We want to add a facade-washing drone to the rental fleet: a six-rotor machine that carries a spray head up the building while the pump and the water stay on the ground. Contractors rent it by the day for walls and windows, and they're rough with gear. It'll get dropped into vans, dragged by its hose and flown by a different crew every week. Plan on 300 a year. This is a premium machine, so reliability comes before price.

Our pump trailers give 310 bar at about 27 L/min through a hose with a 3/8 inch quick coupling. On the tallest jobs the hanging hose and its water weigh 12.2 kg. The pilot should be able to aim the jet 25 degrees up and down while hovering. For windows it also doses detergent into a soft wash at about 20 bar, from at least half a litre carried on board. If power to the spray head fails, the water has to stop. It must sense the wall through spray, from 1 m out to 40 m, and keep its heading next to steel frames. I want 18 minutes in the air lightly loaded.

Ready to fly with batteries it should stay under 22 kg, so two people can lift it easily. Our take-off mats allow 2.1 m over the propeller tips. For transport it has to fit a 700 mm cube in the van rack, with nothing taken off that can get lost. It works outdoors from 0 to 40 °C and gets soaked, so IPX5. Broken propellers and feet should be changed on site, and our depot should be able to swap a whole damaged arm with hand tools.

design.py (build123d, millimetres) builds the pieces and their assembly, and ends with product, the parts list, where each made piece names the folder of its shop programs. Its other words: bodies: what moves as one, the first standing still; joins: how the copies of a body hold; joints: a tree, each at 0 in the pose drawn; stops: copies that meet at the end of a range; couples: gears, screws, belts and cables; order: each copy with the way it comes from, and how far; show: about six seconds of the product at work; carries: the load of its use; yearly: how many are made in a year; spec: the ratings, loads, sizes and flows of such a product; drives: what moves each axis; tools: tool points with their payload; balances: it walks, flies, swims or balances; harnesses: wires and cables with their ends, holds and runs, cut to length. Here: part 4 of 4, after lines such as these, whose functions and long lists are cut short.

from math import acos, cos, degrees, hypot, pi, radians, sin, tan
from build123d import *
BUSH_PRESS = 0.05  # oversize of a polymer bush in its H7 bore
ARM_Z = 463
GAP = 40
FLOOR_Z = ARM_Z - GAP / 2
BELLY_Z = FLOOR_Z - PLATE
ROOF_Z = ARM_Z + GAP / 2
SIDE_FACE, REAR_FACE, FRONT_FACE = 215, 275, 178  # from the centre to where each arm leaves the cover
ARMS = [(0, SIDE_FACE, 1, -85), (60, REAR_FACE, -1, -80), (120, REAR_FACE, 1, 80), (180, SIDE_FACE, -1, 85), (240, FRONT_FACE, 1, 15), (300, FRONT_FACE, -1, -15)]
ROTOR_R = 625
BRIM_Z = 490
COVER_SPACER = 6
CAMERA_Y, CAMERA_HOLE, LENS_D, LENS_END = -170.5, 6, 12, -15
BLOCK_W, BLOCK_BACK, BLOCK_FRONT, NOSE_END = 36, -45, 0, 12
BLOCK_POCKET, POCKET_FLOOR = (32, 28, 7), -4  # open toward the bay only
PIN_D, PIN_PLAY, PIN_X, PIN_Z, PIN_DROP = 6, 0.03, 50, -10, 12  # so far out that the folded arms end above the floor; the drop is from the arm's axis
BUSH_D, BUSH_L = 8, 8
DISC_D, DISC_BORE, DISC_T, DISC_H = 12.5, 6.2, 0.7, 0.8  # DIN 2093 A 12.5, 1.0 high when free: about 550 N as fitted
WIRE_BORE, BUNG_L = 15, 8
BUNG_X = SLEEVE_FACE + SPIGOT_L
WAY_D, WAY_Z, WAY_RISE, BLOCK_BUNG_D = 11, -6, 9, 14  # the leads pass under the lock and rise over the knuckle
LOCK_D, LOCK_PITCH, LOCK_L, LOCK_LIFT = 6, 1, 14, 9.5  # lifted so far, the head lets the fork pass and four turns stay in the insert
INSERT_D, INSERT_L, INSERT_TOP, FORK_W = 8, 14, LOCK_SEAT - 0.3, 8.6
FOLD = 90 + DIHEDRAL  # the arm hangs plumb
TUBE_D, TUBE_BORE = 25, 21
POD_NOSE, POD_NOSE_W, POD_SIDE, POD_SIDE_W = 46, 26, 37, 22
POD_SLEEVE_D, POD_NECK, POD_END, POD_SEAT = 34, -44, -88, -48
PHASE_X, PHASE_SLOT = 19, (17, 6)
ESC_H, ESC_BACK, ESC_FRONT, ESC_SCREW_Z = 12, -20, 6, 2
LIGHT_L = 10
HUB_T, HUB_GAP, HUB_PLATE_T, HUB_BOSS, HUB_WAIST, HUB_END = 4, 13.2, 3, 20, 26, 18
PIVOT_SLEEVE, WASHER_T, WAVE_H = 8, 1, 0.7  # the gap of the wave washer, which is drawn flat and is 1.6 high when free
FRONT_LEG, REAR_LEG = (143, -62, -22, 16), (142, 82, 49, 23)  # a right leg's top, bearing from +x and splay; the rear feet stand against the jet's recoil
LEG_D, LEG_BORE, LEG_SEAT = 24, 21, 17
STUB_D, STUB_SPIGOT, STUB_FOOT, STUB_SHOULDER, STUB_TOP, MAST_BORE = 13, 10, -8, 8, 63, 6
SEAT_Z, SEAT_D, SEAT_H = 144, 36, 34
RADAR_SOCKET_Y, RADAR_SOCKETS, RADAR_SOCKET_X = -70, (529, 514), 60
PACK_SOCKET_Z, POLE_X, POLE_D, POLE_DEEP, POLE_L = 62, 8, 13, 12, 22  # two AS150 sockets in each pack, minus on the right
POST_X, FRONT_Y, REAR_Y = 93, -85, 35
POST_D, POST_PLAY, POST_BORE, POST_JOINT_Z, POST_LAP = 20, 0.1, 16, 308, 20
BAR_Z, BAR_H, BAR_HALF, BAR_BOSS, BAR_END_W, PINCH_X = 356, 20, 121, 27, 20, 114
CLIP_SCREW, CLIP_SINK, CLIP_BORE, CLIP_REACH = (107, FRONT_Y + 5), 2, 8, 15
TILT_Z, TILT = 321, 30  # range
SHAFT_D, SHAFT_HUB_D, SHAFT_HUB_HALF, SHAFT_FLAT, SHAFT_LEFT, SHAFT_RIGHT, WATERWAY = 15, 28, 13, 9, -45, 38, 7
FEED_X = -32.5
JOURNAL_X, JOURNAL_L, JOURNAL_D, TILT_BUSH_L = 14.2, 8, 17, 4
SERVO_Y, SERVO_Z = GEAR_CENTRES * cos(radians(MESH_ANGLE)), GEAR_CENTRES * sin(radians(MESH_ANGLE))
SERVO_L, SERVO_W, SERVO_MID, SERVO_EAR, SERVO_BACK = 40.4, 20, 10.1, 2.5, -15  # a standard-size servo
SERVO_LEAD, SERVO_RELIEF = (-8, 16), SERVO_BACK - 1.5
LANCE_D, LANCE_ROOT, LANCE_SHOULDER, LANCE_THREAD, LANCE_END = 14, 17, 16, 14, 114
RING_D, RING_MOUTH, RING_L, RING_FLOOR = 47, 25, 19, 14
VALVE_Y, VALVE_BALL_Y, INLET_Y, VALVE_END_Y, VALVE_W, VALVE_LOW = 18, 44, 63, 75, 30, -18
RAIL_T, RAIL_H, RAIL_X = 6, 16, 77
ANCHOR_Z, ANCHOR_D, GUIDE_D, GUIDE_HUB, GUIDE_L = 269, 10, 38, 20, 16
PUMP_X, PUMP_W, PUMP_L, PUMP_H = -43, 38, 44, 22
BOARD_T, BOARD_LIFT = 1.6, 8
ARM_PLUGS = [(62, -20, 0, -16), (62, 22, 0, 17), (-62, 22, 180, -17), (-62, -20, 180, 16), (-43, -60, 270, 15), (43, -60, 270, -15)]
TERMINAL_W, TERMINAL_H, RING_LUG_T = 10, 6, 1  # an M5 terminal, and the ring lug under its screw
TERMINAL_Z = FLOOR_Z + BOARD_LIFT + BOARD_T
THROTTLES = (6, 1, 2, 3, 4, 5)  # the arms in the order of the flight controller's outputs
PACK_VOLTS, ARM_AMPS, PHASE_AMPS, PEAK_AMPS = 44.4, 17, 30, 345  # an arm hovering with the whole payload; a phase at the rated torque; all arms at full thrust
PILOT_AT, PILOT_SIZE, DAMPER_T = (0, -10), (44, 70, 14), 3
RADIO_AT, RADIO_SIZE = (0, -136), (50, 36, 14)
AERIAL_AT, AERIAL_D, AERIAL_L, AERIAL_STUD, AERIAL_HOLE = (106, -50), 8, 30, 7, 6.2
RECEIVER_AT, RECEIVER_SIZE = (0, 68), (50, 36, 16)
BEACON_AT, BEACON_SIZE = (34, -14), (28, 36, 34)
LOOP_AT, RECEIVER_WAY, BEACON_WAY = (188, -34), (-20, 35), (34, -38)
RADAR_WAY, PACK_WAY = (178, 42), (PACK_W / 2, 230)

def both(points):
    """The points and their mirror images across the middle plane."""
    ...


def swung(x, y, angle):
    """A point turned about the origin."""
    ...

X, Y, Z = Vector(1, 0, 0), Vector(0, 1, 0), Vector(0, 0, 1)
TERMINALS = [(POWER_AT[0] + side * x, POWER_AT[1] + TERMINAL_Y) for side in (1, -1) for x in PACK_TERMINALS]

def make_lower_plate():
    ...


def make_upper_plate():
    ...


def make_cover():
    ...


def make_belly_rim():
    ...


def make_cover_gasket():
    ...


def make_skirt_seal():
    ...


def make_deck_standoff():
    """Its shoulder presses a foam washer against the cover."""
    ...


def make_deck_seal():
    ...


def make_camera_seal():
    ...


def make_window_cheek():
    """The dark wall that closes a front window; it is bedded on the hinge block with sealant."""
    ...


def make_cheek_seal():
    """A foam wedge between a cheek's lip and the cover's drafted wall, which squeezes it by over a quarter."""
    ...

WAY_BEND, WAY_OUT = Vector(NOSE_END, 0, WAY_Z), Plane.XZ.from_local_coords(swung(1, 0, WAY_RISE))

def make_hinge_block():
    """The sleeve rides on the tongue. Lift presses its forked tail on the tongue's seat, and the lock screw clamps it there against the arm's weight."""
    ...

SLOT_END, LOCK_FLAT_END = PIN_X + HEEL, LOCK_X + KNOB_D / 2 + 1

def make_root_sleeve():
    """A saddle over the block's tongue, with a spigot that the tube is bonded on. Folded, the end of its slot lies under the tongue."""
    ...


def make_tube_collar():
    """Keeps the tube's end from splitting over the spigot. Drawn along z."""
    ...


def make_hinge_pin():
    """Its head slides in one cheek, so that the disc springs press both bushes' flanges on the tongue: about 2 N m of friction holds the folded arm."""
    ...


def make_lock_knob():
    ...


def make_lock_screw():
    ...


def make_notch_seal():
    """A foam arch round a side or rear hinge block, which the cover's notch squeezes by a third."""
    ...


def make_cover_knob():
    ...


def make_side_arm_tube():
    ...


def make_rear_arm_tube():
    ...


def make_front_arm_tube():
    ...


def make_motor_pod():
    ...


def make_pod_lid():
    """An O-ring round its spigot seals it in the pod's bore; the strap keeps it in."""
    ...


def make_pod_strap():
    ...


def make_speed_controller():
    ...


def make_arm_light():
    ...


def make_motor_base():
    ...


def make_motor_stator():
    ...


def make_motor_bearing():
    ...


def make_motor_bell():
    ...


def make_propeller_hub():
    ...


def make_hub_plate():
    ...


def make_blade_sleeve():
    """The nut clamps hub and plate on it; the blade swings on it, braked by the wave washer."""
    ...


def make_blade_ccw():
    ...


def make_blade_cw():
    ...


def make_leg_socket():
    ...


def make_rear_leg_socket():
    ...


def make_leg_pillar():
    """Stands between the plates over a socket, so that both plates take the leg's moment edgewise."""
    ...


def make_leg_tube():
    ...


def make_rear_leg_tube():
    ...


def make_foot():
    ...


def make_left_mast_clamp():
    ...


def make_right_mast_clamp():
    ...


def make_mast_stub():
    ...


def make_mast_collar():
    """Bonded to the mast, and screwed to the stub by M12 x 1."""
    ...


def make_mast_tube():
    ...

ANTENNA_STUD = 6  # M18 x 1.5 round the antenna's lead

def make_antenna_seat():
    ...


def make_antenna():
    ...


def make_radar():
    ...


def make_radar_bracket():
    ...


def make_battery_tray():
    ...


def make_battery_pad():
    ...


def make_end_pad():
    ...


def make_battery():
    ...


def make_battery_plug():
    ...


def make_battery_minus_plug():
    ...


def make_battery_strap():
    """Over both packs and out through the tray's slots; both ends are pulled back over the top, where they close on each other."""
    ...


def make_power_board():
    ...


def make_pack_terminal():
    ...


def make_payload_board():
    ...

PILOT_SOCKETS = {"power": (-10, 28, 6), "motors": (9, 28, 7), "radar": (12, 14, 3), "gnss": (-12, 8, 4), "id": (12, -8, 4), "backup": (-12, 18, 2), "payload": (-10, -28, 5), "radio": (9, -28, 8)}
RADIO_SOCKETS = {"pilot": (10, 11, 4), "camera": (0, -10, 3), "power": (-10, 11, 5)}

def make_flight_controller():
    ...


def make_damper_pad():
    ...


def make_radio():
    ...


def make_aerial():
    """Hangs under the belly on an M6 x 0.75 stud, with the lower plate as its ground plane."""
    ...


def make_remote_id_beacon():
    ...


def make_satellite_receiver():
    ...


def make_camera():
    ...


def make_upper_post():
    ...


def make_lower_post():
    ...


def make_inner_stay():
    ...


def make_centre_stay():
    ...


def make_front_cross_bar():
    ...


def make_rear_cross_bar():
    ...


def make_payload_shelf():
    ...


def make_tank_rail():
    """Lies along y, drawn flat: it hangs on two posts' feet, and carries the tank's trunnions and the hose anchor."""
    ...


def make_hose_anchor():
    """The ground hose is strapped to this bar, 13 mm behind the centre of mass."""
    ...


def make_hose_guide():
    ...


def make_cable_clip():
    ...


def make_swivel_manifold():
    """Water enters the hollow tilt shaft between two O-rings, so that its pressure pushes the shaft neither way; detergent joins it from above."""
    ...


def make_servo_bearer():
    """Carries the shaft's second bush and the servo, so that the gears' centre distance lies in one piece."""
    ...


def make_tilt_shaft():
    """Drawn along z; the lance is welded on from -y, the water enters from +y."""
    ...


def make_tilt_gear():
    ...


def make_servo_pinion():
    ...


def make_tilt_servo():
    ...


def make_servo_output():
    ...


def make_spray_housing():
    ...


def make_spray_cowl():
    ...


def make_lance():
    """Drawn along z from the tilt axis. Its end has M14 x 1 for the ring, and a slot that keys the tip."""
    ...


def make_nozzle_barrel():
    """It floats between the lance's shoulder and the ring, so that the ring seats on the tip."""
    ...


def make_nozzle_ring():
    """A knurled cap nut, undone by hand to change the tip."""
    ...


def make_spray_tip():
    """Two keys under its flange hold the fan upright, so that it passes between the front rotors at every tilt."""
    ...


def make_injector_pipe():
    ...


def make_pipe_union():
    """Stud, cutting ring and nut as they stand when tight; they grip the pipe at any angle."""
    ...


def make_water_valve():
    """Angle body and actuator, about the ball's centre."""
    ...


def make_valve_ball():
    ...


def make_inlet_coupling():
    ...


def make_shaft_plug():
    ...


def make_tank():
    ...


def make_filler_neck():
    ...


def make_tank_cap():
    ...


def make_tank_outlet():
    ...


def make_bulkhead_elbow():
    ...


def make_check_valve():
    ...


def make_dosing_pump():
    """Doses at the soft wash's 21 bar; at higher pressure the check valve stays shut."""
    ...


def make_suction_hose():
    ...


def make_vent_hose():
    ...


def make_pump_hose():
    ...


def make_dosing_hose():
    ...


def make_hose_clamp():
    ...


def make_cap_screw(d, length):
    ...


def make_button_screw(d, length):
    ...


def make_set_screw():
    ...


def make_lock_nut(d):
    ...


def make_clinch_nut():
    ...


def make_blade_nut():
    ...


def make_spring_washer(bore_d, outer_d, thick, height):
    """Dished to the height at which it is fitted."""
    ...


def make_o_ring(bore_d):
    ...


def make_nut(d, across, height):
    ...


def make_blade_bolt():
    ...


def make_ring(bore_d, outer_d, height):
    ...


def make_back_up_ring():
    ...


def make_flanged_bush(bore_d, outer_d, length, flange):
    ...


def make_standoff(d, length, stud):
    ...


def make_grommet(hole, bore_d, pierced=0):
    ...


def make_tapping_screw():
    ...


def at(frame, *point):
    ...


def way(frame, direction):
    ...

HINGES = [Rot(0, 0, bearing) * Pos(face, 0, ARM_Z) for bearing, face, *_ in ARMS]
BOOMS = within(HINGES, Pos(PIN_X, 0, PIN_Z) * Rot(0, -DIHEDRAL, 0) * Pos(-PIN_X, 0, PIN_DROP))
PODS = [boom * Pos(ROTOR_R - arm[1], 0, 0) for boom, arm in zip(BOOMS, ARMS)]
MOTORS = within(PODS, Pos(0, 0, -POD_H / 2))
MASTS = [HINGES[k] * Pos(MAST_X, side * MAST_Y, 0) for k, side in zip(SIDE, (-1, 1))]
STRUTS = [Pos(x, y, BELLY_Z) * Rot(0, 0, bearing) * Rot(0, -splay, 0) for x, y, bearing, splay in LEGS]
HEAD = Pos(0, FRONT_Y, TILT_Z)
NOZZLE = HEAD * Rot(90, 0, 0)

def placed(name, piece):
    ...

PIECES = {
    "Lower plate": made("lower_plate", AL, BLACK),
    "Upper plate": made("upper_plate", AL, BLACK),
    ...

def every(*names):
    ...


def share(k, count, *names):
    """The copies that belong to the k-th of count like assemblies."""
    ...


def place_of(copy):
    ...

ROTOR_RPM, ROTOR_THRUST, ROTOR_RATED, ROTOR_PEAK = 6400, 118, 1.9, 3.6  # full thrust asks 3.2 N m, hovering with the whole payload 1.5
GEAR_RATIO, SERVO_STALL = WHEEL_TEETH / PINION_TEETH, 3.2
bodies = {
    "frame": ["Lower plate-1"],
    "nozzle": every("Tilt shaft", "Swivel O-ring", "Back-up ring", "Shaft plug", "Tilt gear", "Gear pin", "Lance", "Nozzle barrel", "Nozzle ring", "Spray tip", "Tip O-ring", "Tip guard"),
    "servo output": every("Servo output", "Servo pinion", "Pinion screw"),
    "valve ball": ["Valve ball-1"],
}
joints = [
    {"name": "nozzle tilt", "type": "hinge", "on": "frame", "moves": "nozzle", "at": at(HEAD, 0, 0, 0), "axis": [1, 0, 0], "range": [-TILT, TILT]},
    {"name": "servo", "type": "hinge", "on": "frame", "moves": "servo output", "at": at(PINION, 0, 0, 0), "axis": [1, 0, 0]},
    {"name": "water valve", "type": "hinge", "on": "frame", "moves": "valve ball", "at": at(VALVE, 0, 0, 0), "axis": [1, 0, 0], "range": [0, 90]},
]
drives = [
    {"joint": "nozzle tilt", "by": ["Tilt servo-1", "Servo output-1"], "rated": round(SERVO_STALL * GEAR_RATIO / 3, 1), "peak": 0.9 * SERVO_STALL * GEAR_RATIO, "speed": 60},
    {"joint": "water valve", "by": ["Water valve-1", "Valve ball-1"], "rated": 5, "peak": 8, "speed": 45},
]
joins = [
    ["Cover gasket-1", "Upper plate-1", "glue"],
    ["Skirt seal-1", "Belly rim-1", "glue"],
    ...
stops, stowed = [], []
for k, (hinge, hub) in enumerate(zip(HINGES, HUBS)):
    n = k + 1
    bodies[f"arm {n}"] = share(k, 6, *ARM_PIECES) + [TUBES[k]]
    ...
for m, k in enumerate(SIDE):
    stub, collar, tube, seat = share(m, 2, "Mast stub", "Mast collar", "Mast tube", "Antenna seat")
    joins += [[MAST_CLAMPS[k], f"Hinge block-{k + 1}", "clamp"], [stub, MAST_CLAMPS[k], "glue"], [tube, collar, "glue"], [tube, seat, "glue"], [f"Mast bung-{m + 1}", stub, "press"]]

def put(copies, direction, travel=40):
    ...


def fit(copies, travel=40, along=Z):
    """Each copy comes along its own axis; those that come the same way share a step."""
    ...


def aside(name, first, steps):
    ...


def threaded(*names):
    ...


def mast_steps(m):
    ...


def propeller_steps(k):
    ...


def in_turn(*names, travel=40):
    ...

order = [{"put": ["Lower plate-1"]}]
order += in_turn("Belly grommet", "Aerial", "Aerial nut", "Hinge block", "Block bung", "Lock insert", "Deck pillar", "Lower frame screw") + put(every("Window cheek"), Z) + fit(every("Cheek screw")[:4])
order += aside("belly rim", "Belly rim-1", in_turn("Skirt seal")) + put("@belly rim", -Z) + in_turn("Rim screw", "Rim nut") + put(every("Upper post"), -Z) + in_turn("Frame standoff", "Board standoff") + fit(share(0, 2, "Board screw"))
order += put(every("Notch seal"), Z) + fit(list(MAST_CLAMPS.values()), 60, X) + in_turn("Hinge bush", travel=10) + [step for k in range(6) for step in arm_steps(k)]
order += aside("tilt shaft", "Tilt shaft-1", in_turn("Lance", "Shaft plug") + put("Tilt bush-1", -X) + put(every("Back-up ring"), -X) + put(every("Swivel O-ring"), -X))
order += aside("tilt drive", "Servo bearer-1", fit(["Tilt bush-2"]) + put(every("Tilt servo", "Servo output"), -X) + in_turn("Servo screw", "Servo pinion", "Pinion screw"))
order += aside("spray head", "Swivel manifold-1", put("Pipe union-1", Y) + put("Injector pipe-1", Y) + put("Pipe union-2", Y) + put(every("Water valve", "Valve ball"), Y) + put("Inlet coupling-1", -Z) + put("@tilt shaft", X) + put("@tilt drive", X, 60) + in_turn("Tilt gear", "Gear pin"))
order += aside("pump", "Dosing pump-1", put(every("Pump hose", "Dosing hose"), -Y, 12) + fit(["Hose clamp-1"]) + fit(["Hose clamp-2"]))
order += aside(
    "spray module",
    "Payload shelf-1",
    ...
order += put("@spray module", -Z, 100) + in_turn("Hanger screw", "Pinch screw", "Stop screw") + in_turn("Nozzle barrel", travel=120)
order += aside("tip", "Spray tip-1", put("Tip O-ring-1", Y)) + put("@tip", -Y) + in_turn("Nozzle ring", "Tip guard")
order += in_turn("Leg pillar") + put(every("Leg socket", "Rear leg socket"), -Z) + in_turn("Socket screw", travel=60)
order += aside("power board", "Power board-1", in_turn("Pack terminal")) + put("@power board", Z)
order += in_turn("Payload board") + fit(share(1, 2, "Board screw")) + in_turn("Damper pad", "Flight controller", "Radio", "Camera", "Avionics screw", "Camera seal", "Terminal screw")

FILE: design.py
order += aside("hose anchor", "Hose anchor-1", fit(every("Hose guide"), 30, -Z) + in_turn("Guide set screw"))
order += aside("tank", "Tank-1", put("Tank outlet-1", -Z) + in_turn("Filler neck", "Tank cap") + put("Tank rail-1", X) + [{"put": ["@hose anchor"], "path": [[-RAIL_T - 2, 0, 0], [0, 0, 70]]}] + put("Tank rail-2", -X) + fit(every("Lower post"), 30, X) + in_turn("Rail screw"))

order += put("@tank", -Z, 80) + in_turn("Post bolt", travel=30) + in_turn("Post nut", travel=10) + threaded("Suction hose", "Vent hose")  # bent by hand and pushed on their tails
order += aside("upper plate", "Upper plate-1", in_turn("Clinch nut")) + put("@upper plate", Z) + in_turn("Upper frame screw") + fit(every("Cheek screw")[4:]) + put(every("Cheek seal"), Z, 50)
order += fit(every("Leg tube", "Rear leg tube"), 40, -Z) + in_turn("Leg bolt") + in_turn("Leg nut", travel=10) + fit(every("Foot"), 40, -Z) + mast_steps(0) + mast_steps(1)
order += in_turn("Deck standoff", "Deck seal", "Cover gasket")
order += aside("cover", "Cover-1", in_turn("Radar grommet", "Battery grommet")) + put("@cover", Z, 70) + in_turn("Cover spacer", "Cover seal", "Cover washer", "Cover screw", "Cover knob", "Radar bracket", "Battery tray", "Deck screw")
order += put("Radar-1", Z, 100) + in_turn("Radar screw") + [step for k in range(6) for step in propeller_steps(k)]
order += in_turn("Battery pad", "End pad") + put("Battery-1", Z, 100) + put("Battery-2", Z, 100) + threaded("Battery strap") + in_turn("Battery minus plug", "Battery plug")

# ---------------------------------------------------------------- Wiring
# Rails: 44.4 V from two packs in parallel, each with its own fuse, by AS150 plugs to the power board; pulling these plugs stops everything.
#   Wires, plugs and board are sized for 104 A, hovering with the whole payload, and for bursts of 345 A at full thrust.
#   12 V 3.3 A from the power board, for the radar and the payload board; 7.4 V 5 A from the payload board, for the servo.
#   Twice 5 V 2 A from the power board to the flight controller, whose limited ports feed satellite receiver and beacon.
#   The first of these also feeds the radio and its camera, through a 2 A fuse, by "Radio supply".
# Rotors and lights: a speed controller in each pod, 40 A and 80 A peak, fed by "Arm n" and wired on by "Pod n"; the radio disarms them.
# Tilt servo: payload board J3, by "Servo". Dosing pump and water valve: payload board J4 and J5, by "Pump and valve".
# Sensors: the radar by "Radar supply" and "Radar data", the antennas by "Antenna n", the radio's by "Aerial n", the other units by harnesses of their names.

INSIDE = "Avionics screw-4"
COLOURS = ("red", "white", "yellow", "blue", "green", "orange")
BUS = ("+5V", "CAN_H", "CAN_L", "GND")
ON_BUS = {"fitted_in_place": True, "keyed": "one CAN bus: either plug may take either socket"}


def lead(copy, point, out, by="lead", **more):
    return {"on": copy, "by": by, "at": list(point), "out": list(out), **more}


def on_board(name, number, **more):
    return {"board": f"{name} board-1", "ref": f"J{number}", **more}


def lid_socket(copy, middle, top, socket, **more):
    x, y, pins = socket
    return lead(copy, (middle[0] + x, middle[1] + y, top), Z, f"JST GH {pins}", row=list(X), **more)


def on_pilot(name, **more):
    return lid_socket("Flight controller-1", PILOT_AT, FLOOR_Z + DAMPER_T + PILOT_SIZE[2], PILOT_SOCKETS[name], **more)


def on_radio(name):
    return lid_socket("Radio-1", RADIO_AT, FLOOR_Z + RADIO_SIZE[2], RADIO_SOCKETS[name])


def hold(point, along, **by):
    return {**by, "at": list(point), "along": list(along)}


def link(name, first, second, nets, run, size="AWG28", cover="twisted", **holds):
    """Pin for pin between two ends."""
    wires = [[net, f"a.{n + 1}", f"b.{n + 1}", f"{size} silicone {'black' if net == 'GND' else COLOURS[n]}", 3 if size == "AWG20" else 1 if net[:3] in ("+5V", "GND") else 0.02] for n, net in enumerate(nets)]
    return {"name": name, "after": INSIDE, "ends": {"a": first, "b": second}, "holds": holds, "runs": [{"via": ["a", *run, "b"], "cover": cover}], "wires": wires}


# For a right-hand arm: the free length, with the slack that folding draws out, and the way from its hinge to where the throttle's pair branches off
ARM_WAYS = {SIDE_FACE: (316, [(144, -10), (114, -4), (120, 60)], (104, 85)), REAR_FACE: (273, [(96, 184), (96, 166), (124, 150)], (104, 127)), FRONT_FACE: (316, [(55, -90), (84, -50), (66, -20)], (43, 3))}


def arm_harness(k):
    # threaded when the arm is built, and listed where it is plugged in
    n, side = k + 1, 1 if at(HINGES[k], 0, 0, 0)[0] > 0 else -1
    length, bends, (x, y) = ARM_WAYS[ARMS[k][1]]
    hinge = [(SLOT_END, 0, 1), WAY_BEND + WAY_OUT * 22, WAY_BEND, (POCKET_FLOOR, 0, WAY_Z), (BLOCK_BACK, 0, 0)]
    inside = [at(HINGES[k], *point) for point in hinge] + [[side * u, v, ARM_Z] for u, v in bends]
    return {
        "name": f"Arm {n}",
        "after": INSIDE,
        "ends": {
            "esc": lead(f"Speed controller-{n}", at(PODS[k], ESC_BACK, 0, 1), way(PODS[k], -X), pins={str(pin): at(PODS[k], ESC_BACK, *place) for pin, place in enumerate(both([(2.4, -0.5), (1, 3.5)]), 1)}),
            "power": on_board("Power", n, fitted_in_place=True, keyed="one supply: any arm may take any socket"),
            "throttle": on_board("Power", 6 + n, fitted_in_place=True),
        },
        "holds": {
            "pod": hold(at(PODS[k], POD_SEAT - BUNG_L / 2, 0, 0), way(BOOMS[k], X), by=f"Arm bung-{2 * n}"),
            "tube": hold(at(BOOMS[k], BUNG_X + BUNG_L / 2, 0, 0), way(BOOMS[k], X), by=f"Arm bung-{2 * n - 1}"),
            "fork": hold((side * x, y, ARM_Z), (*swung(1, 0, ARM_PLUGS[k][2]), 0)),
        },
        "runs": [{"via": ["esc", 33, "pod", ROTOR_R - ARMS[k][1] + POD_SEAT - BUNG_X - BUNG_L / 2, "tube"], "cover": "braid"}, {"via": ["tube", length, *inside, "fork"], "cover": "sleeve"}, ["fork", 22, "power"], {"via": ["fork", 65, "throttle"], "cover": "twisted"}],
        "wires": [["GND", "power.1", "esc.1", "AWG12 silicone black", ARM_AMPS], ["VBUS", "power.2", "esc.2", "AWG12 silicone red", ARM_AMPS], [f"ESC{n}", "throttle.1", "esc.3", "AWG28 silicone white", 0.02], ["GND", "throttle.2", "esc.4", "AWG28 silicone black", 0.02]],
    }


def pod_harnesses(k):
    n, pod = k + 1, PODS[k]
    esc, out, row = f"Speed controller-{n}", way(pod, X), way(pod, Y)
    phases = {"motor": lead(f"Motor base-{n}", at(MOTORS[k], PHASE_X, 0, 0), way(pod, Z), row=row, pitch=5), "esc": lead(esc, at(pod, ESC_FRONT, 0, 4), out, "solder", row=row, pitch=5)}
    light = {"light": lead(f"Arm light-{n}", at(pod, POD_NOSE - LIGHT_L, 0, 0), way(pod, -X), row=row, pitch=1.3), "esc": lead(esc, at(pod, ESC_FRONT, 15, 4), out, "solder", row=row, pitch=2)}
    return [
        {"name": f"Pod {n}", "after": esc, "ends": phases, "runs": [["motor", 23, "esc"]], "wires": [[f"{phase}{n}", f"motor.{pin}", f"esc.{pin}", "AWG12 silicone black", PHASE_AMPS] for pin, phase in enumerate("UVW", 1)]},
        {"name": f"Light {n}", "after": esc, "ends": light, "runs": [["light", 36, "esc"]], "wires": [[f"LIGHT{n}", "light.1", "esc.1", "AWG28 silicone red", 0.1], ["GND", "light.2", "esc.2", "AWG28 silicone black", 0.1]]},
    ]


def battery_harness(k):
    """One pole of a pack; the plugs pass the cover's grommets one at a time."""
    side, plus = 1 - k // 2 * 2, k % 2
    plug = share(k // 2, 2, "Battery minus plug", "Battery plug")[plus]
    return {
        "name": f"Battery {k // 2 + 1} {'plus' if plus else 'minus'}",
        "after": INSIDE,
        "ends": {"board": lead(f"Pack terminal-{k + 1}", (*TERMINALS[k], TERMINAL_Z + TERMINAL_H), Y, "ring M5", row=list(Z)), "pack": lead(f"Battery-{k // 2 + 1}", at(place_of(plug), 0, 0, POLE_L), Y, "solder", drawn=plug, amps=150)},
        "runs": [{"via": ["board", 180, [side * (PACK_WAY[0] + (-4 if plus else 4)), PACK_WAY[1], BRIM_Z], "pack"], "cover": "red sleeve" if plus else "sleeve"}],
        "wires": [["VBAT" if plus else "GND", "board.1", "pack.1", f"AWG6 silicone {'red' if plus else 'black'}", 3 * ARM_AMPS]],
    }


def aerial_harness(m, side):
    socket = (side * 20, RADIO_AT[1] + 10, FLOOR_Z + RADIO_SIZE[2])
    return {
        "name": f"Aerial {m + 1}",
        "after": INSIDE,
        "ends": {"aerial": lead(f"Aerial-{m + 1}", (side * AERIAL_AT[0], AERIAL_AT[1], BELLY_Z + AERIAL_STUD), Z), "radio": lead("Radio-1", socket, Z, "U.FL", exit=list(side * X), keyed="either aerial may take either socket")},
        "holds": {"floor": hold((side * 66, -84, FLOOR_Z + 0.7), (side * 0.6, 1, 0), by="tape", on="Lower plate-1")},
        "runs": [["aerial", 74, "floor", 72, [side * 50, -108, FLOOR_Z + 3], "radio"]],
        "cables": [{"kind": "coax", "d": 1.13, "from": "aerial", "to": "radio", "amps": 0.1}],
    }


def antenna_harness(m, side):
    leg = STRUTS[m + 2] * Rot(0, 0, -side * REAR_LEG[2])
    socket = (side * (RECEIVER_SIZE[0] / 2 + 5), RECEIVER_AT[1], BAR_Z + RECEIVER_SIZE[2] / 2)
    return {
        "name": f"Antenna {m + 1}",
        "after": "Antenna-2",
        "ends": {"antenna": lead(f"Antenna-{m + 1}", at(MASTS[m], 0, 0, SEAT_Z + SEAT_H - ANTENNA_STUD), -Z), "receiver": lead("Satellite receiver-1", socket, side * X, "SMA", fitted_in_place=True, keyed="one on each side")},
        "holds": {"mast": hold(at(MASTS[m], 0, 0, STUB_FOOT + BUNG_L / 2), Z, by=f"Mast bung-{m + 1}"), "leg": hold(at(leg, 0, -side * (LEG_D / 2 + 1.6), -138), way(leg, X + Z), tie=f"Rear leg tube-{m + 1}"), "post": hold((side * POST_X, REAR_Y + POST_D / 2 + 1.6, 339), (-side, 0, 1), tie=f"Upper post-{m + 3}")},
        "runs": [["antenna", 178, "mast", 240, "leg", 135, "post", 70, "receiver"]],
        "cables": [{"kind": "coax RG174", "d": 2.8, "from": "antenna", "to": "receiver", "amps": 0.05}],
    }


def belly_loop(n, side):
    """Holds and runs from the upper plate, out through the belly and in a loop to the front cross bar."""
    holds = {
        "roof": hold((side * 114, -48, ROOF_Z - 3), (side, 0.3, 0), by="tape", on="Upper plate-1", after="@upper plate"),
        "belly": hold((side * LOOP_AT[0], LOOP_AT[1], BELLY_Z + 1), Z, by=f"Belly grommet-{n}"),
        "clip": hold((side * CLIP_SCREW[0], CLIP_SCREW[1] + CLIP_REACH, BAR_Z - CLIP_BORE / 2 - 1), X, by=f"Cable clip-{n}"),
    }
    return holds, [{"via": ["roof", 104, [side * 172, -32, 470], "belly"], "cover": "braid"}, {"via": ["belly", 150, [side * 184, -38, 400], [side * 150, -55, 360], "clip"], "cover": "conduit 5"}]


SERVO_HOLDS, SERVO_LOOP = belly_loop(1, 1)
PUMP_HOLDS, PUMP_LOOP = belly_loop(2, -1)
RADAR_PLUGS = [(RADAR_SOCKET_X, RADAR_SOCKET_Y, z) for z in RADAR_SOCKETS]

harnesses = [
    *[arm_harness(k) for k in range(6)],
    *[harness for k in range(6) for harness in pod_harnesses(k)],
    *[battery_harness(k) for k in range(4)],
    aerial_harness(0, 1),
    aerial_harness(1, -1),
    antenna_harness(0, 1),
    antenna_harness(1, -1),
    link("Pilot supply", on_board("Power", 14), on_pilot("power"), ("+5V_PILOT", "+5V_PILOT", "CURRENT", "VOLTAGE", "GND", "GND"), [50], "AWG26"),
    link("Pilot backup", on_board("Power", 17), on_pilot("backup"), ("+5V_BACKUP", "GND"), [100], "AWG26"),
    link("Throttles", on_board("Power", 13), on_pilot("motors"), [f"PWM{n}" for n in THROTTLES] + ["GND"], [50]),
    link("Payload supply", on_board("Power", 15), on_board("Payload", 1), ("+12V", "GND"), [78, "roof", 108, [27, -20, 474]], "AWG20", roof=hold((30, 34, ROOF_Z - 3), -Y, by="tape", on="Upper plate-1", after="@upper plate")),
    link("Payload data", on_board("Payload", 2), on_pilot("payload"), ("GND", "RX", "TX"), [34]),
    link("Radio supply", on_board("Power", 22), on_radio("power"), ("+5V_RADIO", "+5V_RADIO", "GND", "GND"), [85, "floor", 125, [-22, -80, 472]], "AWG26", floor=hold((-29, -15, FLOOR_Z + 1.5), -Y, by="tape", on="Lower plate-1")),
    link("Radio", on_pilot("radio"), on_radio("pilot"), ("LINK_TX", "LINK_RX", "GND"), [105, [5, -80, 476]]),
    link("Camera", on_radio("camera"), lead("Camera-1", (0, CAMERA_Y + 7, ARM_Z + 6), Y, row=list(X), pitch=1.3), ("+5V", "VIDEO", "GND"), [25]),
    link("Satellite receiver", on_pilot("gnss", **ON_BUS), lead("Satellite receiver-1", (-15, RECEIVER_AT[1] - 10, BAR_Z + RECEIVER_SIZE[2]), Z, row=list(X), pitch=1.3), BUS, [145, [-26, 18, 472], [*RECEIVER_WAY, FLOOR_Z]], cover="braid"),
    link("Beacon", on_pilot("id", **ON_BUS), lead("Remote ID beacon-1", (BEACON_AT[0] + 4, BEACON_AT[1] - 12, BAR_Z + BEACON_SIZE[2]), Z, row=list(X), pitch=1.3), BUS, [120, [30, -28, 472], [*BEACON_WAY, FLOOR_Z]], cover="braid"),
    {
        "name": "Servo",
        "after": INSIDE,
        "ends": {"plug": on_board("Payload", 3, fitted_in_place=True), "servo": lead("Tilt servo-1", at(HEAD, SERVO_LEAD[0], SERVO_Y + SERVO_W / 2, SERVO_LEAD[1] + 2), Y, row=list(Z), pitch=1.7)},
        "holds": SERVO_HOLDS,
        "runs": [{"via": ["plug", 107, [50, -78, 474], "roof"], "cover": "twisted"}, *SERVO_LOOP, {"via": ["clip", 142, [60, -35, 342], [10, -16, 339], "servo"], "cover": "sleeve"}],
        "wires": [["SIGNAL", "plug.1", "servo.1", "AWG22 silicone white", 0.02], ["+7V4", "plug.2", "servo.2", "AWG22 silicone red", 2], ["GND", "plug.3", "servo.3", "AWG22 silicone black", 2]],
    },
    {
        "name": "Pump and valve",
        "after": INSIDE,
        "ends": {
            "pump plug": on_board("Payload", 4, fitted_in_place=True),
            "valve plug": on_board("Payload", 5, fitted_in_place=True),
            "pump": lead("Dosing pump-1", (PUMP_X - PUMP_W / 2, 0, BAR_Z + PUMP_H / 2), -X, row=list(Y), pitch=1.7),
            "valve": lead("Water valve-1", (-5, VALVE_BALL_Y - 20, TILT_Z + 18), -Y, row=list(X), pitch=1.7),
        },
        "holds": {**PUMP_HOLDS, "board": hold((-60, -76, 476), X), "head": hold((-80, -42, 350), (0.3, 1, 0))},
        "runs": [*[{"via": via, "cover": "sleeve"} for via in (["pump plug", 38, "board"], ["valve plug", 105, "board"], ["board", 66, "roof"], ["clip", 40, "head"], ["head", 55, "pump"], ["head", 110, "valve"])], *PUMP_LOOP],
        "wires": [[f"{unit.upper()}_{pole}", f"{unit} plug.{pin}", f"{unit}.{pin}", f"AWG24 silicone {colour}", amps] for unit, amps in (("pump", 0.7), ("valve", 0.85)) for pin, pole, colour in ((1, "P", "red"), (2, "N", "blue"))],
    },
    {
        "name": "Radar supply",
        "after": "@upper plate",
        "ends": {"radar": lead("Radar-1", RADAR_PLUGS[0], X, "M12 4", fitted_in_place=True), "board": on_board("Power", 16)},
        "runs": [["radar", 375, [150, -50, 525], [RADAR_WAY[0], 15, 521], [RADAR_WAY[0], RADAR_WAY[1] + 2.5, BRIM_Z], [150, 39, 462], [100, 48, 476], [55, 76, 484], "board"]],
        "cables": [{"kind": "2x0.34 cable", "d": 4.8, "from": "radar", "to": "board", "cores": [["+12V_RADAR", "1", "1", "brown", 0.25], ["GND", "3", "2", "blue", 0.25]]}],
    },
    {
        "name": "Radar data",
        "after": "@upper plate",
        "ends": {"radar": lead("Radar-1", RADAR_PLUGS[1], X, "M8 3", fitted_in_place=True), "pilot": on_pilot("radar")},
        "runs": [["radar", 400, [140, -50, 510], [RADAR_WAY[0] - 6, 10, 514], [RADAR_WAY[0], RADAR_WAY[1] - 2.5, BRIM_Z], [150, 26, 453], [100, 10, 452], [40, -6, 480], "pilot"]],
        "cables": [{"kind": "3x0.08 twisted cable", "d": 4, "from": "radar", "to": "pilot", "cores": [["CAN_H", "1", "1", "white", 0.02], ["CAN_L", "4", "2", "blue", 0.02], ["GND", "3", "3", "black", 0.02]]}],
    },
]


# ---------------------------------------------------------------- The product


def spun(turns):
    return {f"rotor {k + 1}": arm[2] * 360 * turns for k, arm in enumerate(ARMS)}


if __name__ == "__main__":
    assembly = Compound(children=[
        *placed("Lower plate", make_lower_plate()),  # Lower plate
        *placed("Upper plate", make_upper_plate()),  # Upper plate
        *placed("Cover", make_cover()),  # Cover
        *placed("Cover gasket", make_cover_gasket()),  # Cover gasket
        *placed("Skirt seal", make_skirt_seal()),  # Skirt seal
        *placed("Notch seal", make_notch_seal()),  # Notch seal
        *placed("Cheek seal", make_cheek_seal()),  # Cheek seal
        *placed("Camera seal", make_camera_seal()),  # Camera seal
        *placed("Clinch nut", make_clinch_nut()),  # Clinch nut
        *placed("Cover spacer", make_ring(4.3, 6, COVER_SPACER)),  # Cover spacer
        *placed("Cover seal", make_ring(6, 11, 1.2)),  # Cover seal
        *placed("Cover washer", make_ring(4.3, 12, 1)),  # Cover washer
        *placed("Cover screw", make_button_screw(4, 16)),  # Cover screw
        *placed("Cover knob", make_cover_knob()),  # Cover knob
        *placed("Belly rim", make_belly_rim()),  # Belly rim
        *placed("Rim screw", make_button_screw(3, 12)),  # Rim screw
        *placed("Rim nut", make_lock_nut(3)),  # Rim nut
        *placed("Window cheek", make_window_cheek()),  # Window cheek
        *placed("Cheek screw", make_button_screw(3, 6)),  # Cheek screw
        *placed("Frame standoff", make_standoff(4, GAP, 8)),  # Frame standoff
        *placed("Deck pillar", make_standoff(4, GAP, 0)),  # Deck pillar
        *placed("Leg pillar", make_leg_pillar()),  # Leg pillar
        *placed("Socket screw", make_cap_screw(4, 20)),  # Socket screw
        *placed("Lower frame screw", make_button_screw(4, 8)),  # Lower frame screw
        *placed("Upper frame screw", make_button_screw(4, 8)),  # Upper frame screw
        *placed("Hanger screw", make_button_screw(4, 8)),  # Hanger screw
        *placed("Hinge block", make_hinge_block()),  # Hinge block
        *placed("Block bung", make_ring(9, BLOCK_BUNG_D + 0.6, BUNG_L)),  # Block bung
        *placed("Hinge pin", make_hinge_pin()),  # Hinge pin
        *placed("Hinge spring", make_spring_washer(DISC_BORE, DISC_D, DISC_T, DISC_H)),  # Hinge spring
        *placed("Hinge washer", make_ring(5.3, 10, 1)),  # Hinge washer
        *placed("Hinge nut", make_lock_nut(5)),  # Hinge nut
        *placed("Hinge bush", make_flanged_bush(PIN_D + 0.02, BUSH_D + BUSH_PRESS, BUSH_L, 12)),  # Hinge bush
        *placed("Lock insert", make_ring(LOCK_D, INSERT_D, INSERT_L)),  # Lock insert
        *placed("Lock screw", make_lock_screw()),  # Lock screw
        *placed("Lock knob", make_lock_knob()),  # Lock knob
        *placed("Root sleeve", make_root_sleeve()),  # Root sleeve
        *placed("Tube collar", make_tube_collar()),  # Tube collar
        *placed("Side arm tube", make_side_arm_tube()),  # Side arm tube
        *placed("Rear arm tube", make_rear_arm_tube()),  # Rear arm tube
        *placed("Front arm tube", make_front_arm_tube()),  # Front arm tube
        *placed("Arm bung", make_ring(9, TUBE_BORE + 0.8, BUNG_L)),  # Arm bung
        *placed("Sleeve screw", make_button_screw(3, 10)),  # Sleeve screw
        *placed("Motor pod", make_motor_pod()),  # Motor pod
        *placed("Pod screw", make_button_screw(3, 6)),  # Pod screw
        *placed("Pod lid", make_pod_lid()),  # Pod lid
        *placed("Lid O-ring", make_o_ring(51.3)),  # Lid O-ring
        *placed("Pod strap", make_pod_strap()),  # Pod strap
        *placed("Lid screw", make_button_screw(4, 8)),  # Lid screw
        *placed("Speed controller", make_speed_controller()),  # Speed controller
        *placed("Controller screw", make_button_screw(3, 16)),  # Controller screw
        *placed("Arm light", make_arm_light()),  # Arm light
        *placed("Light screw", make_button_screw(3, 8)),  # Light screw
        *placed("Motor base", make_motor_base()),  # Motor base
        *placed("Motor stator", make_motor_stator()),  # Motor stator
        *placed("Motor bearing", make_motor_bearing()),  # Motor bearing
        *placed("Motor bell", make_motor_bell()),  # Motor bell
        *placed("Motor screw", make_button_screw(4, 8)),  # Motor screw
        *placed("Propeller hub", make_propeller_hub()),  # Propeller hub
        *placed("Hub plate", make_hub_plate()),  # Hub plate
        *placed("Hub screw", make_cap_screw(3, 25)),  # Hub screw
        *placed("Blade CCW", make_blade_ccw()),  # Blade CCW
        *placed("Blade CW", make_blade_cw()),  # Blade CW
        *placed("Blade sleeve", make_blade_sleeve()),  # Blade sleeve
        *placed("Blade washer", make_ring(PIVOT_SLEEVE + 0.2, HUB_END, WASHER_T)),  # Blade washer
        *placed("Blade wave washer", make_ring(8.4, 16, 0.5)),  # Blade wave washer
        *placed("Blade bolt", make_blade_bolt()),  # Blade bolt
        *placed("Blade nut", make_blade_nut()),  # Blade nut
        *placed("Leg socket", make_leg_socket()),  # Leg socket
        *placed("Rear leg socket", make_rear_leg_socket()),  # Rear leg socket
        *placed("Leg tube", make_leg_tube()),  # Leg tube
        *placed("Rear leg tube", make_rear_leg_tube()),  # Rear leg tube
        *placed("Foot", make_foot()),  # Foot
        *placed("Leg bolt", make_button_screw(4, 35)),  # Leg bolt
        *placed("Leg nut", make_lock_nut(4)),  # Leg nut
        *placed("Right mast clamp", make_right_mast_clamp()),  # Right mast clamp
        *placed("Left mast clamp", make_left_mast_clamp()),  # Left mast clamp
        *placed("Mast clamp screw", make_cap_screw(3, 10)),  # Mast clamp screw
        *placed("Mast stub", make_mast_stub()),  # Mast stub
        *placed("Mast collar", make_mast_collar()),  # Mast collar
        *placed("Mast bung", make_ring(2.8, MAST_BORE + 0.4, BUNG_L)),  # Mast bung
        *placed("Mast tube", make_mast_tube()),  # Mast tube
        *placed("Antenna seat", make_antenna_seat()),  # Antenna seat
        *placed("Antenna", make_antenna()),  # Antenna
        *placed("Radar", make_radar()),  # Radar
        *placed("Radar bracket", make_radar_bracket()),  # Radar bracket
        *placed("Radar screw", make_cap_screw(5, 10)),  # Radar screw
        *placed("Deck standoff", make_deck_standoff()),  # Deck standoff
        *placed("Deck screw", make_button_screw(4, 8)),  # Deck screw
        *placed("Deck seal", make_deck_seal()),  # Deck seal
        *placed("End pad", make_end_pad()),  # End pad
        *placed("Battery tray", make_battery_tray()),  # Battery tray
        *placed("Battery pad", make_battery_pad()),  # Battery pad
        *placed("Battery", make_battery()),  # Battery
        *placed("Battery plug", make_battery_plug()),  # Battery plug
        *placed("Battery minus plug", make_battery_minus_plug()),  # Battery minus plug
        *placed("Battery strap", make_battery_strap()),  # Battery strap
        *placed("Power board", make_power_board()),  # Power board
        *placed("Pack terminal", make_pack_terminal()),  # Pack terminal
        *placed("Terminal screw", make_button_screw(5, 6)),  # Terminal screw
        *placed("Payload board", make_payload_board()),  # Payload board
        *placed("Board standoff", make_standoff(3, BOARD_LIFT, 0)),  # Board standoff
        *placed("Board screw", make_button_screw(3, 5)),  # Board screw
        *placed("Damper pad", make_damper_pad()),  # Damper pad
        *placed("Flight controller", make_flight_controller()),  # Flight controller
        *placed("Radio", make_radio()),  # Radio
        *placed("Aerial", make_aerial()),  # Aerial
        *placed("Aerial nut", make_nut(6, 10, 3)),  # Aerial nut
        *placed("Camera", make_camera()),  # Camera
        *placed("Avionics screw", make_button_screw(3, 6)),  # Avionics screw
        *placed("Belly grommet", make_grommet(12, 8, 5)),  # Belly grommet
        *placed("Radar grommet", make_grommet(22, 16, 10)),  # Radar grommet
        *placed("Battery grommet", make_grommet(25, 19, 16)),  # Battery grommet
        *placed("Upper post", make_upper_post()),  # Upper post
        *placed("Stop screw", make_button_screw(3, 4)),  # Stop screw
        *placed("Lower post", make_lower_post()),  # Lower post
        *placed("Post bolt", make_button_screw(4, 25)),  # Post bolt
        *placed("Post nut", make_lock_nut(4)),  # Post nut
        *placed("Inner stay", make_inner_stay()),  # Inner stay
        *placed("Centre stay", make_centre_stay()),  # Centre stay
        *placed("Front cross bar", make_front_cross_bar()),  # Front cross bar
        *placed("Rear cross bar", make_rear_cross_bar()),  # Rear cross bar
        *placed("Pinch screw", make_button_screw(4, 20)),  # Pinch screw
        *placed("Stay screw", make_cap_screw(4, 30)),  # Stay screw
        *placed("Bar screw", make_cap_screw(4, 30)),  # Bar screw
        *placed("Payload shelf", make_payload_shelf()),  # Payload shelf
        *placed("Shelf screw", make_button_screw(4, 8)),  # Shelf screw
        *placed("Unit screw", make_button_screw(3, 6)),  # Unit screw
        *placed("Satellite receiver", make_satellite_receiver()),  # Satellite receiver
        *placed("Remote ID beacon", make_remote_id_beacon()),  # Remote ID beacon
        *placed("Cable clip", make_cable_clip()),  # Cable clip
        *placed("Clip screw", make_cap_screw(3, 25)),  # Clip screw
        *placed("Clip nut", make_lock_nut(3)),  # Clip nut
        *placed("Swivel manifold", make_swivel_manifold()),  # Swivel manifold
        *placed("Servo bearer", make_servo_bearer()),  # Servo bearer
        *placed("Tilt bush", make_flanged_bush(SHAFT_D, JOURNAL_D + BUSH_PRESS, TILT_BUSH_L + 1, 23)),  # Tilt bush
        *placed("Tilt shaft", make_tilt_shaft()),  # Tilt shaft
        *placed("Swivel O-ring", make_o_ring(12.25)),  # Swivel O-ring
        *placed("Back-up ring", make_back_up_ring()),  # Back-up ring
        *placed("Shaft plug", make_shaft_plug()),  # Shaft plug
        *placed("Tilt gear", make_tilt_gear()),  # Tilt gear
        *placed("Gear pin", make_ring(1.8, 3, 20)),  # Gear pin
        *placed("Tilt servo", make_tilt_servo()),  # Tilt servo
        *placed("Servo output", make_servo_output()),  # Servo output
        *placed("Servo pinion", make_servo_pinion()),  # Servo pinion
        *placed("Pinion screw", make_button_screw(3, 6)),  # Pinion screw
        *placed("Servo screw", make_cap_screw(3, 10)),  # Servo screw
        *placed("Spray housing", make_spray_housing()),  # Spray housing
        *placed("Housing screw", make_tapping_screw()),  # Housing screw
        *placed("Spray cowl", make_spray_cowl()),  # Spray cowl
        *placed("Cowl screw", make_tapping_screw()),  # Cowl screw
        *placed("Lance", make_lance()),  # Lance
        *placed("Nozzle barrel", make_nozzle_barrel()),  # Nozzle barrel
        *placed("Nozzle ring", make_nozzle_ring()),  # Nozzle ring
        *placed("Spray tip", make_spray_tip()),  # Spray tip
        *placed("Tip O-ring", make_o_ring(6.3)),  # Tip O-ring
        *placed("Tip guard", make_ring(8.4, RING_MOUTH - 0.2, 3)),  # Tip guard
        *placed("Injector pipe", make_injector_pipe()),  # Injector pipe
        *placed("Pipe union", make_pipe_union()),  # Pipe union
        *placed("Water valve", make_water_valve()),  # Water valve
        *placed("Valve ball", make_valve_ball()),  # Valve ball
        *placed("Inlet coupling", make_inlet_coupling()),  # Inlet coupling
        *placed("Check valve", make_check_valve()),  # Check valve
        *placed("Dosing pump", make_dosing_pump()),  # Dosing pump
        *placed("Bulkhead elbow", make_bulkhead_elbow()),  # Bulkhead elbow
        *placed("Suction hose", make_suction_hose()),  # Suction hose
        *placed("Vent hose", make_vent_hose()),  # Vent hose
        *placed("Pump hose", make_pump_hose()),  # Pump hose
        *placed("Dosing hose", make_dosing_hose()),  # Dosing hose
        *placed("Hose clamp", make_hose_clamp()),  # Hose clamp
        *placed("Elbow nut", make_nut(6, 10, 3)),  # Elbow nut
        *placed("Tank", make_tank()),  # Tank
        *placed("Filler neck", make_filler_neck()),  # Filler neck
        *placed("Tank cap", make_tank_cap()),  # Tank cap
        *placed("Tank outlet", make_tank_outlet()),  # Tank outlet
        *placed("Tank rail", make_tank_rail()),  # Tank rail
        *placed("Rail screw", make_button_screw(4, 25)),  # Rail screw
        *placed("Hose anchor", make_hose_anchor()),  # Hose anchor
        *placed("Hose guide", make_hose_guide()),  # Hose guide
        *placed("Guide set screw", make_set_screw()),  # Guide set screw
    ])

product = {
    "name": "Facade washing hexacopter drone",
    "yearly": 300,
    "pieces": PIECES,
    "bodies": bodies,
    "joins": joins,
    "joints": joints,
    "stops": stops,
    "couples": [{"follows": "servo", "drive": "nozzle tilt", "ratio": -GEAR_RATIO, "between": ["Servo pinion-1", "Tilt gear-1"]}],
    "drives": drives,
    "tools": [{"on": "Hose anchor-1", "at": [0, REAR_Y, ANCHOR_Z], "payload_kg": 12.2}],
    "balances": True,
    "harnesses": harnesses,
    "order": order,
    "show": [
        {"move": {**spun(2), "water valve": 90}, "seconds": 0.8, "steady": True},
        {"move": {**spun(5), "water valve": 0, "nozzle tilt": -TILT}, "seconds": 1, "steady": True},
        {"move": {**spun(9), "nozzle tilt": TILT}, "seconds": 1.3, "steady": True},
        {"move": {**spun(11), "nozzle tilt": 0, "water valve": 90}, "seconds": 0.9, "steady": True},
        {"move": {name: value + spun(11).get(name, 0) for pose in stowed for name, value in pose.items()}, "seconds": 1},
        {"move": {f"arm fold {k + 1}": FOLD for k in range(6)}, "seconds": 1.3},
    ],
    "carries": [{"on": ["Hose anchor-1"], "newtons": 120}],
    "spec": {
        "size": [1346, None, None],
        "grams": 20800,
        "volts": PACK_VOLTS,
        "watts": 2900,  # hovering at 24 kg; 4600 with the whole payload
        "run_hours": 0.3,  # lightly loaded; 17 minutes at 24.9 kg, 11 with the whole payload
        "ip": 45,  # rated IPX5: bay and pods are sealed from above and from the sides, and drain below
        "use": "outdoor, wet",
        "celsius": [0, 40],
        "rpm": ROTOR_RPM,
        "loads": [{"on": "Motor pod-6", "newtons": ROTOR_THRUST, "way": [0, 0, 1]}, {"on": "Spray tip-1", "newtons": 110, "way": [0, 1, 0]}, *[{"in": copy, "bar": 310} for copy in every("Lance", "Injector pipe")]],
        "flows": [{"of": "water", "bar": 310, "in": [FEED_X, INLET_Y, TILT_Z + VALVE_LOW - 25], "out": at(NOZZLE, 0, 0, LANCE_END - 4), "open": {"water valve": 0}, "shut": {"water valve": 90}, "bore": 4}],
    },
}
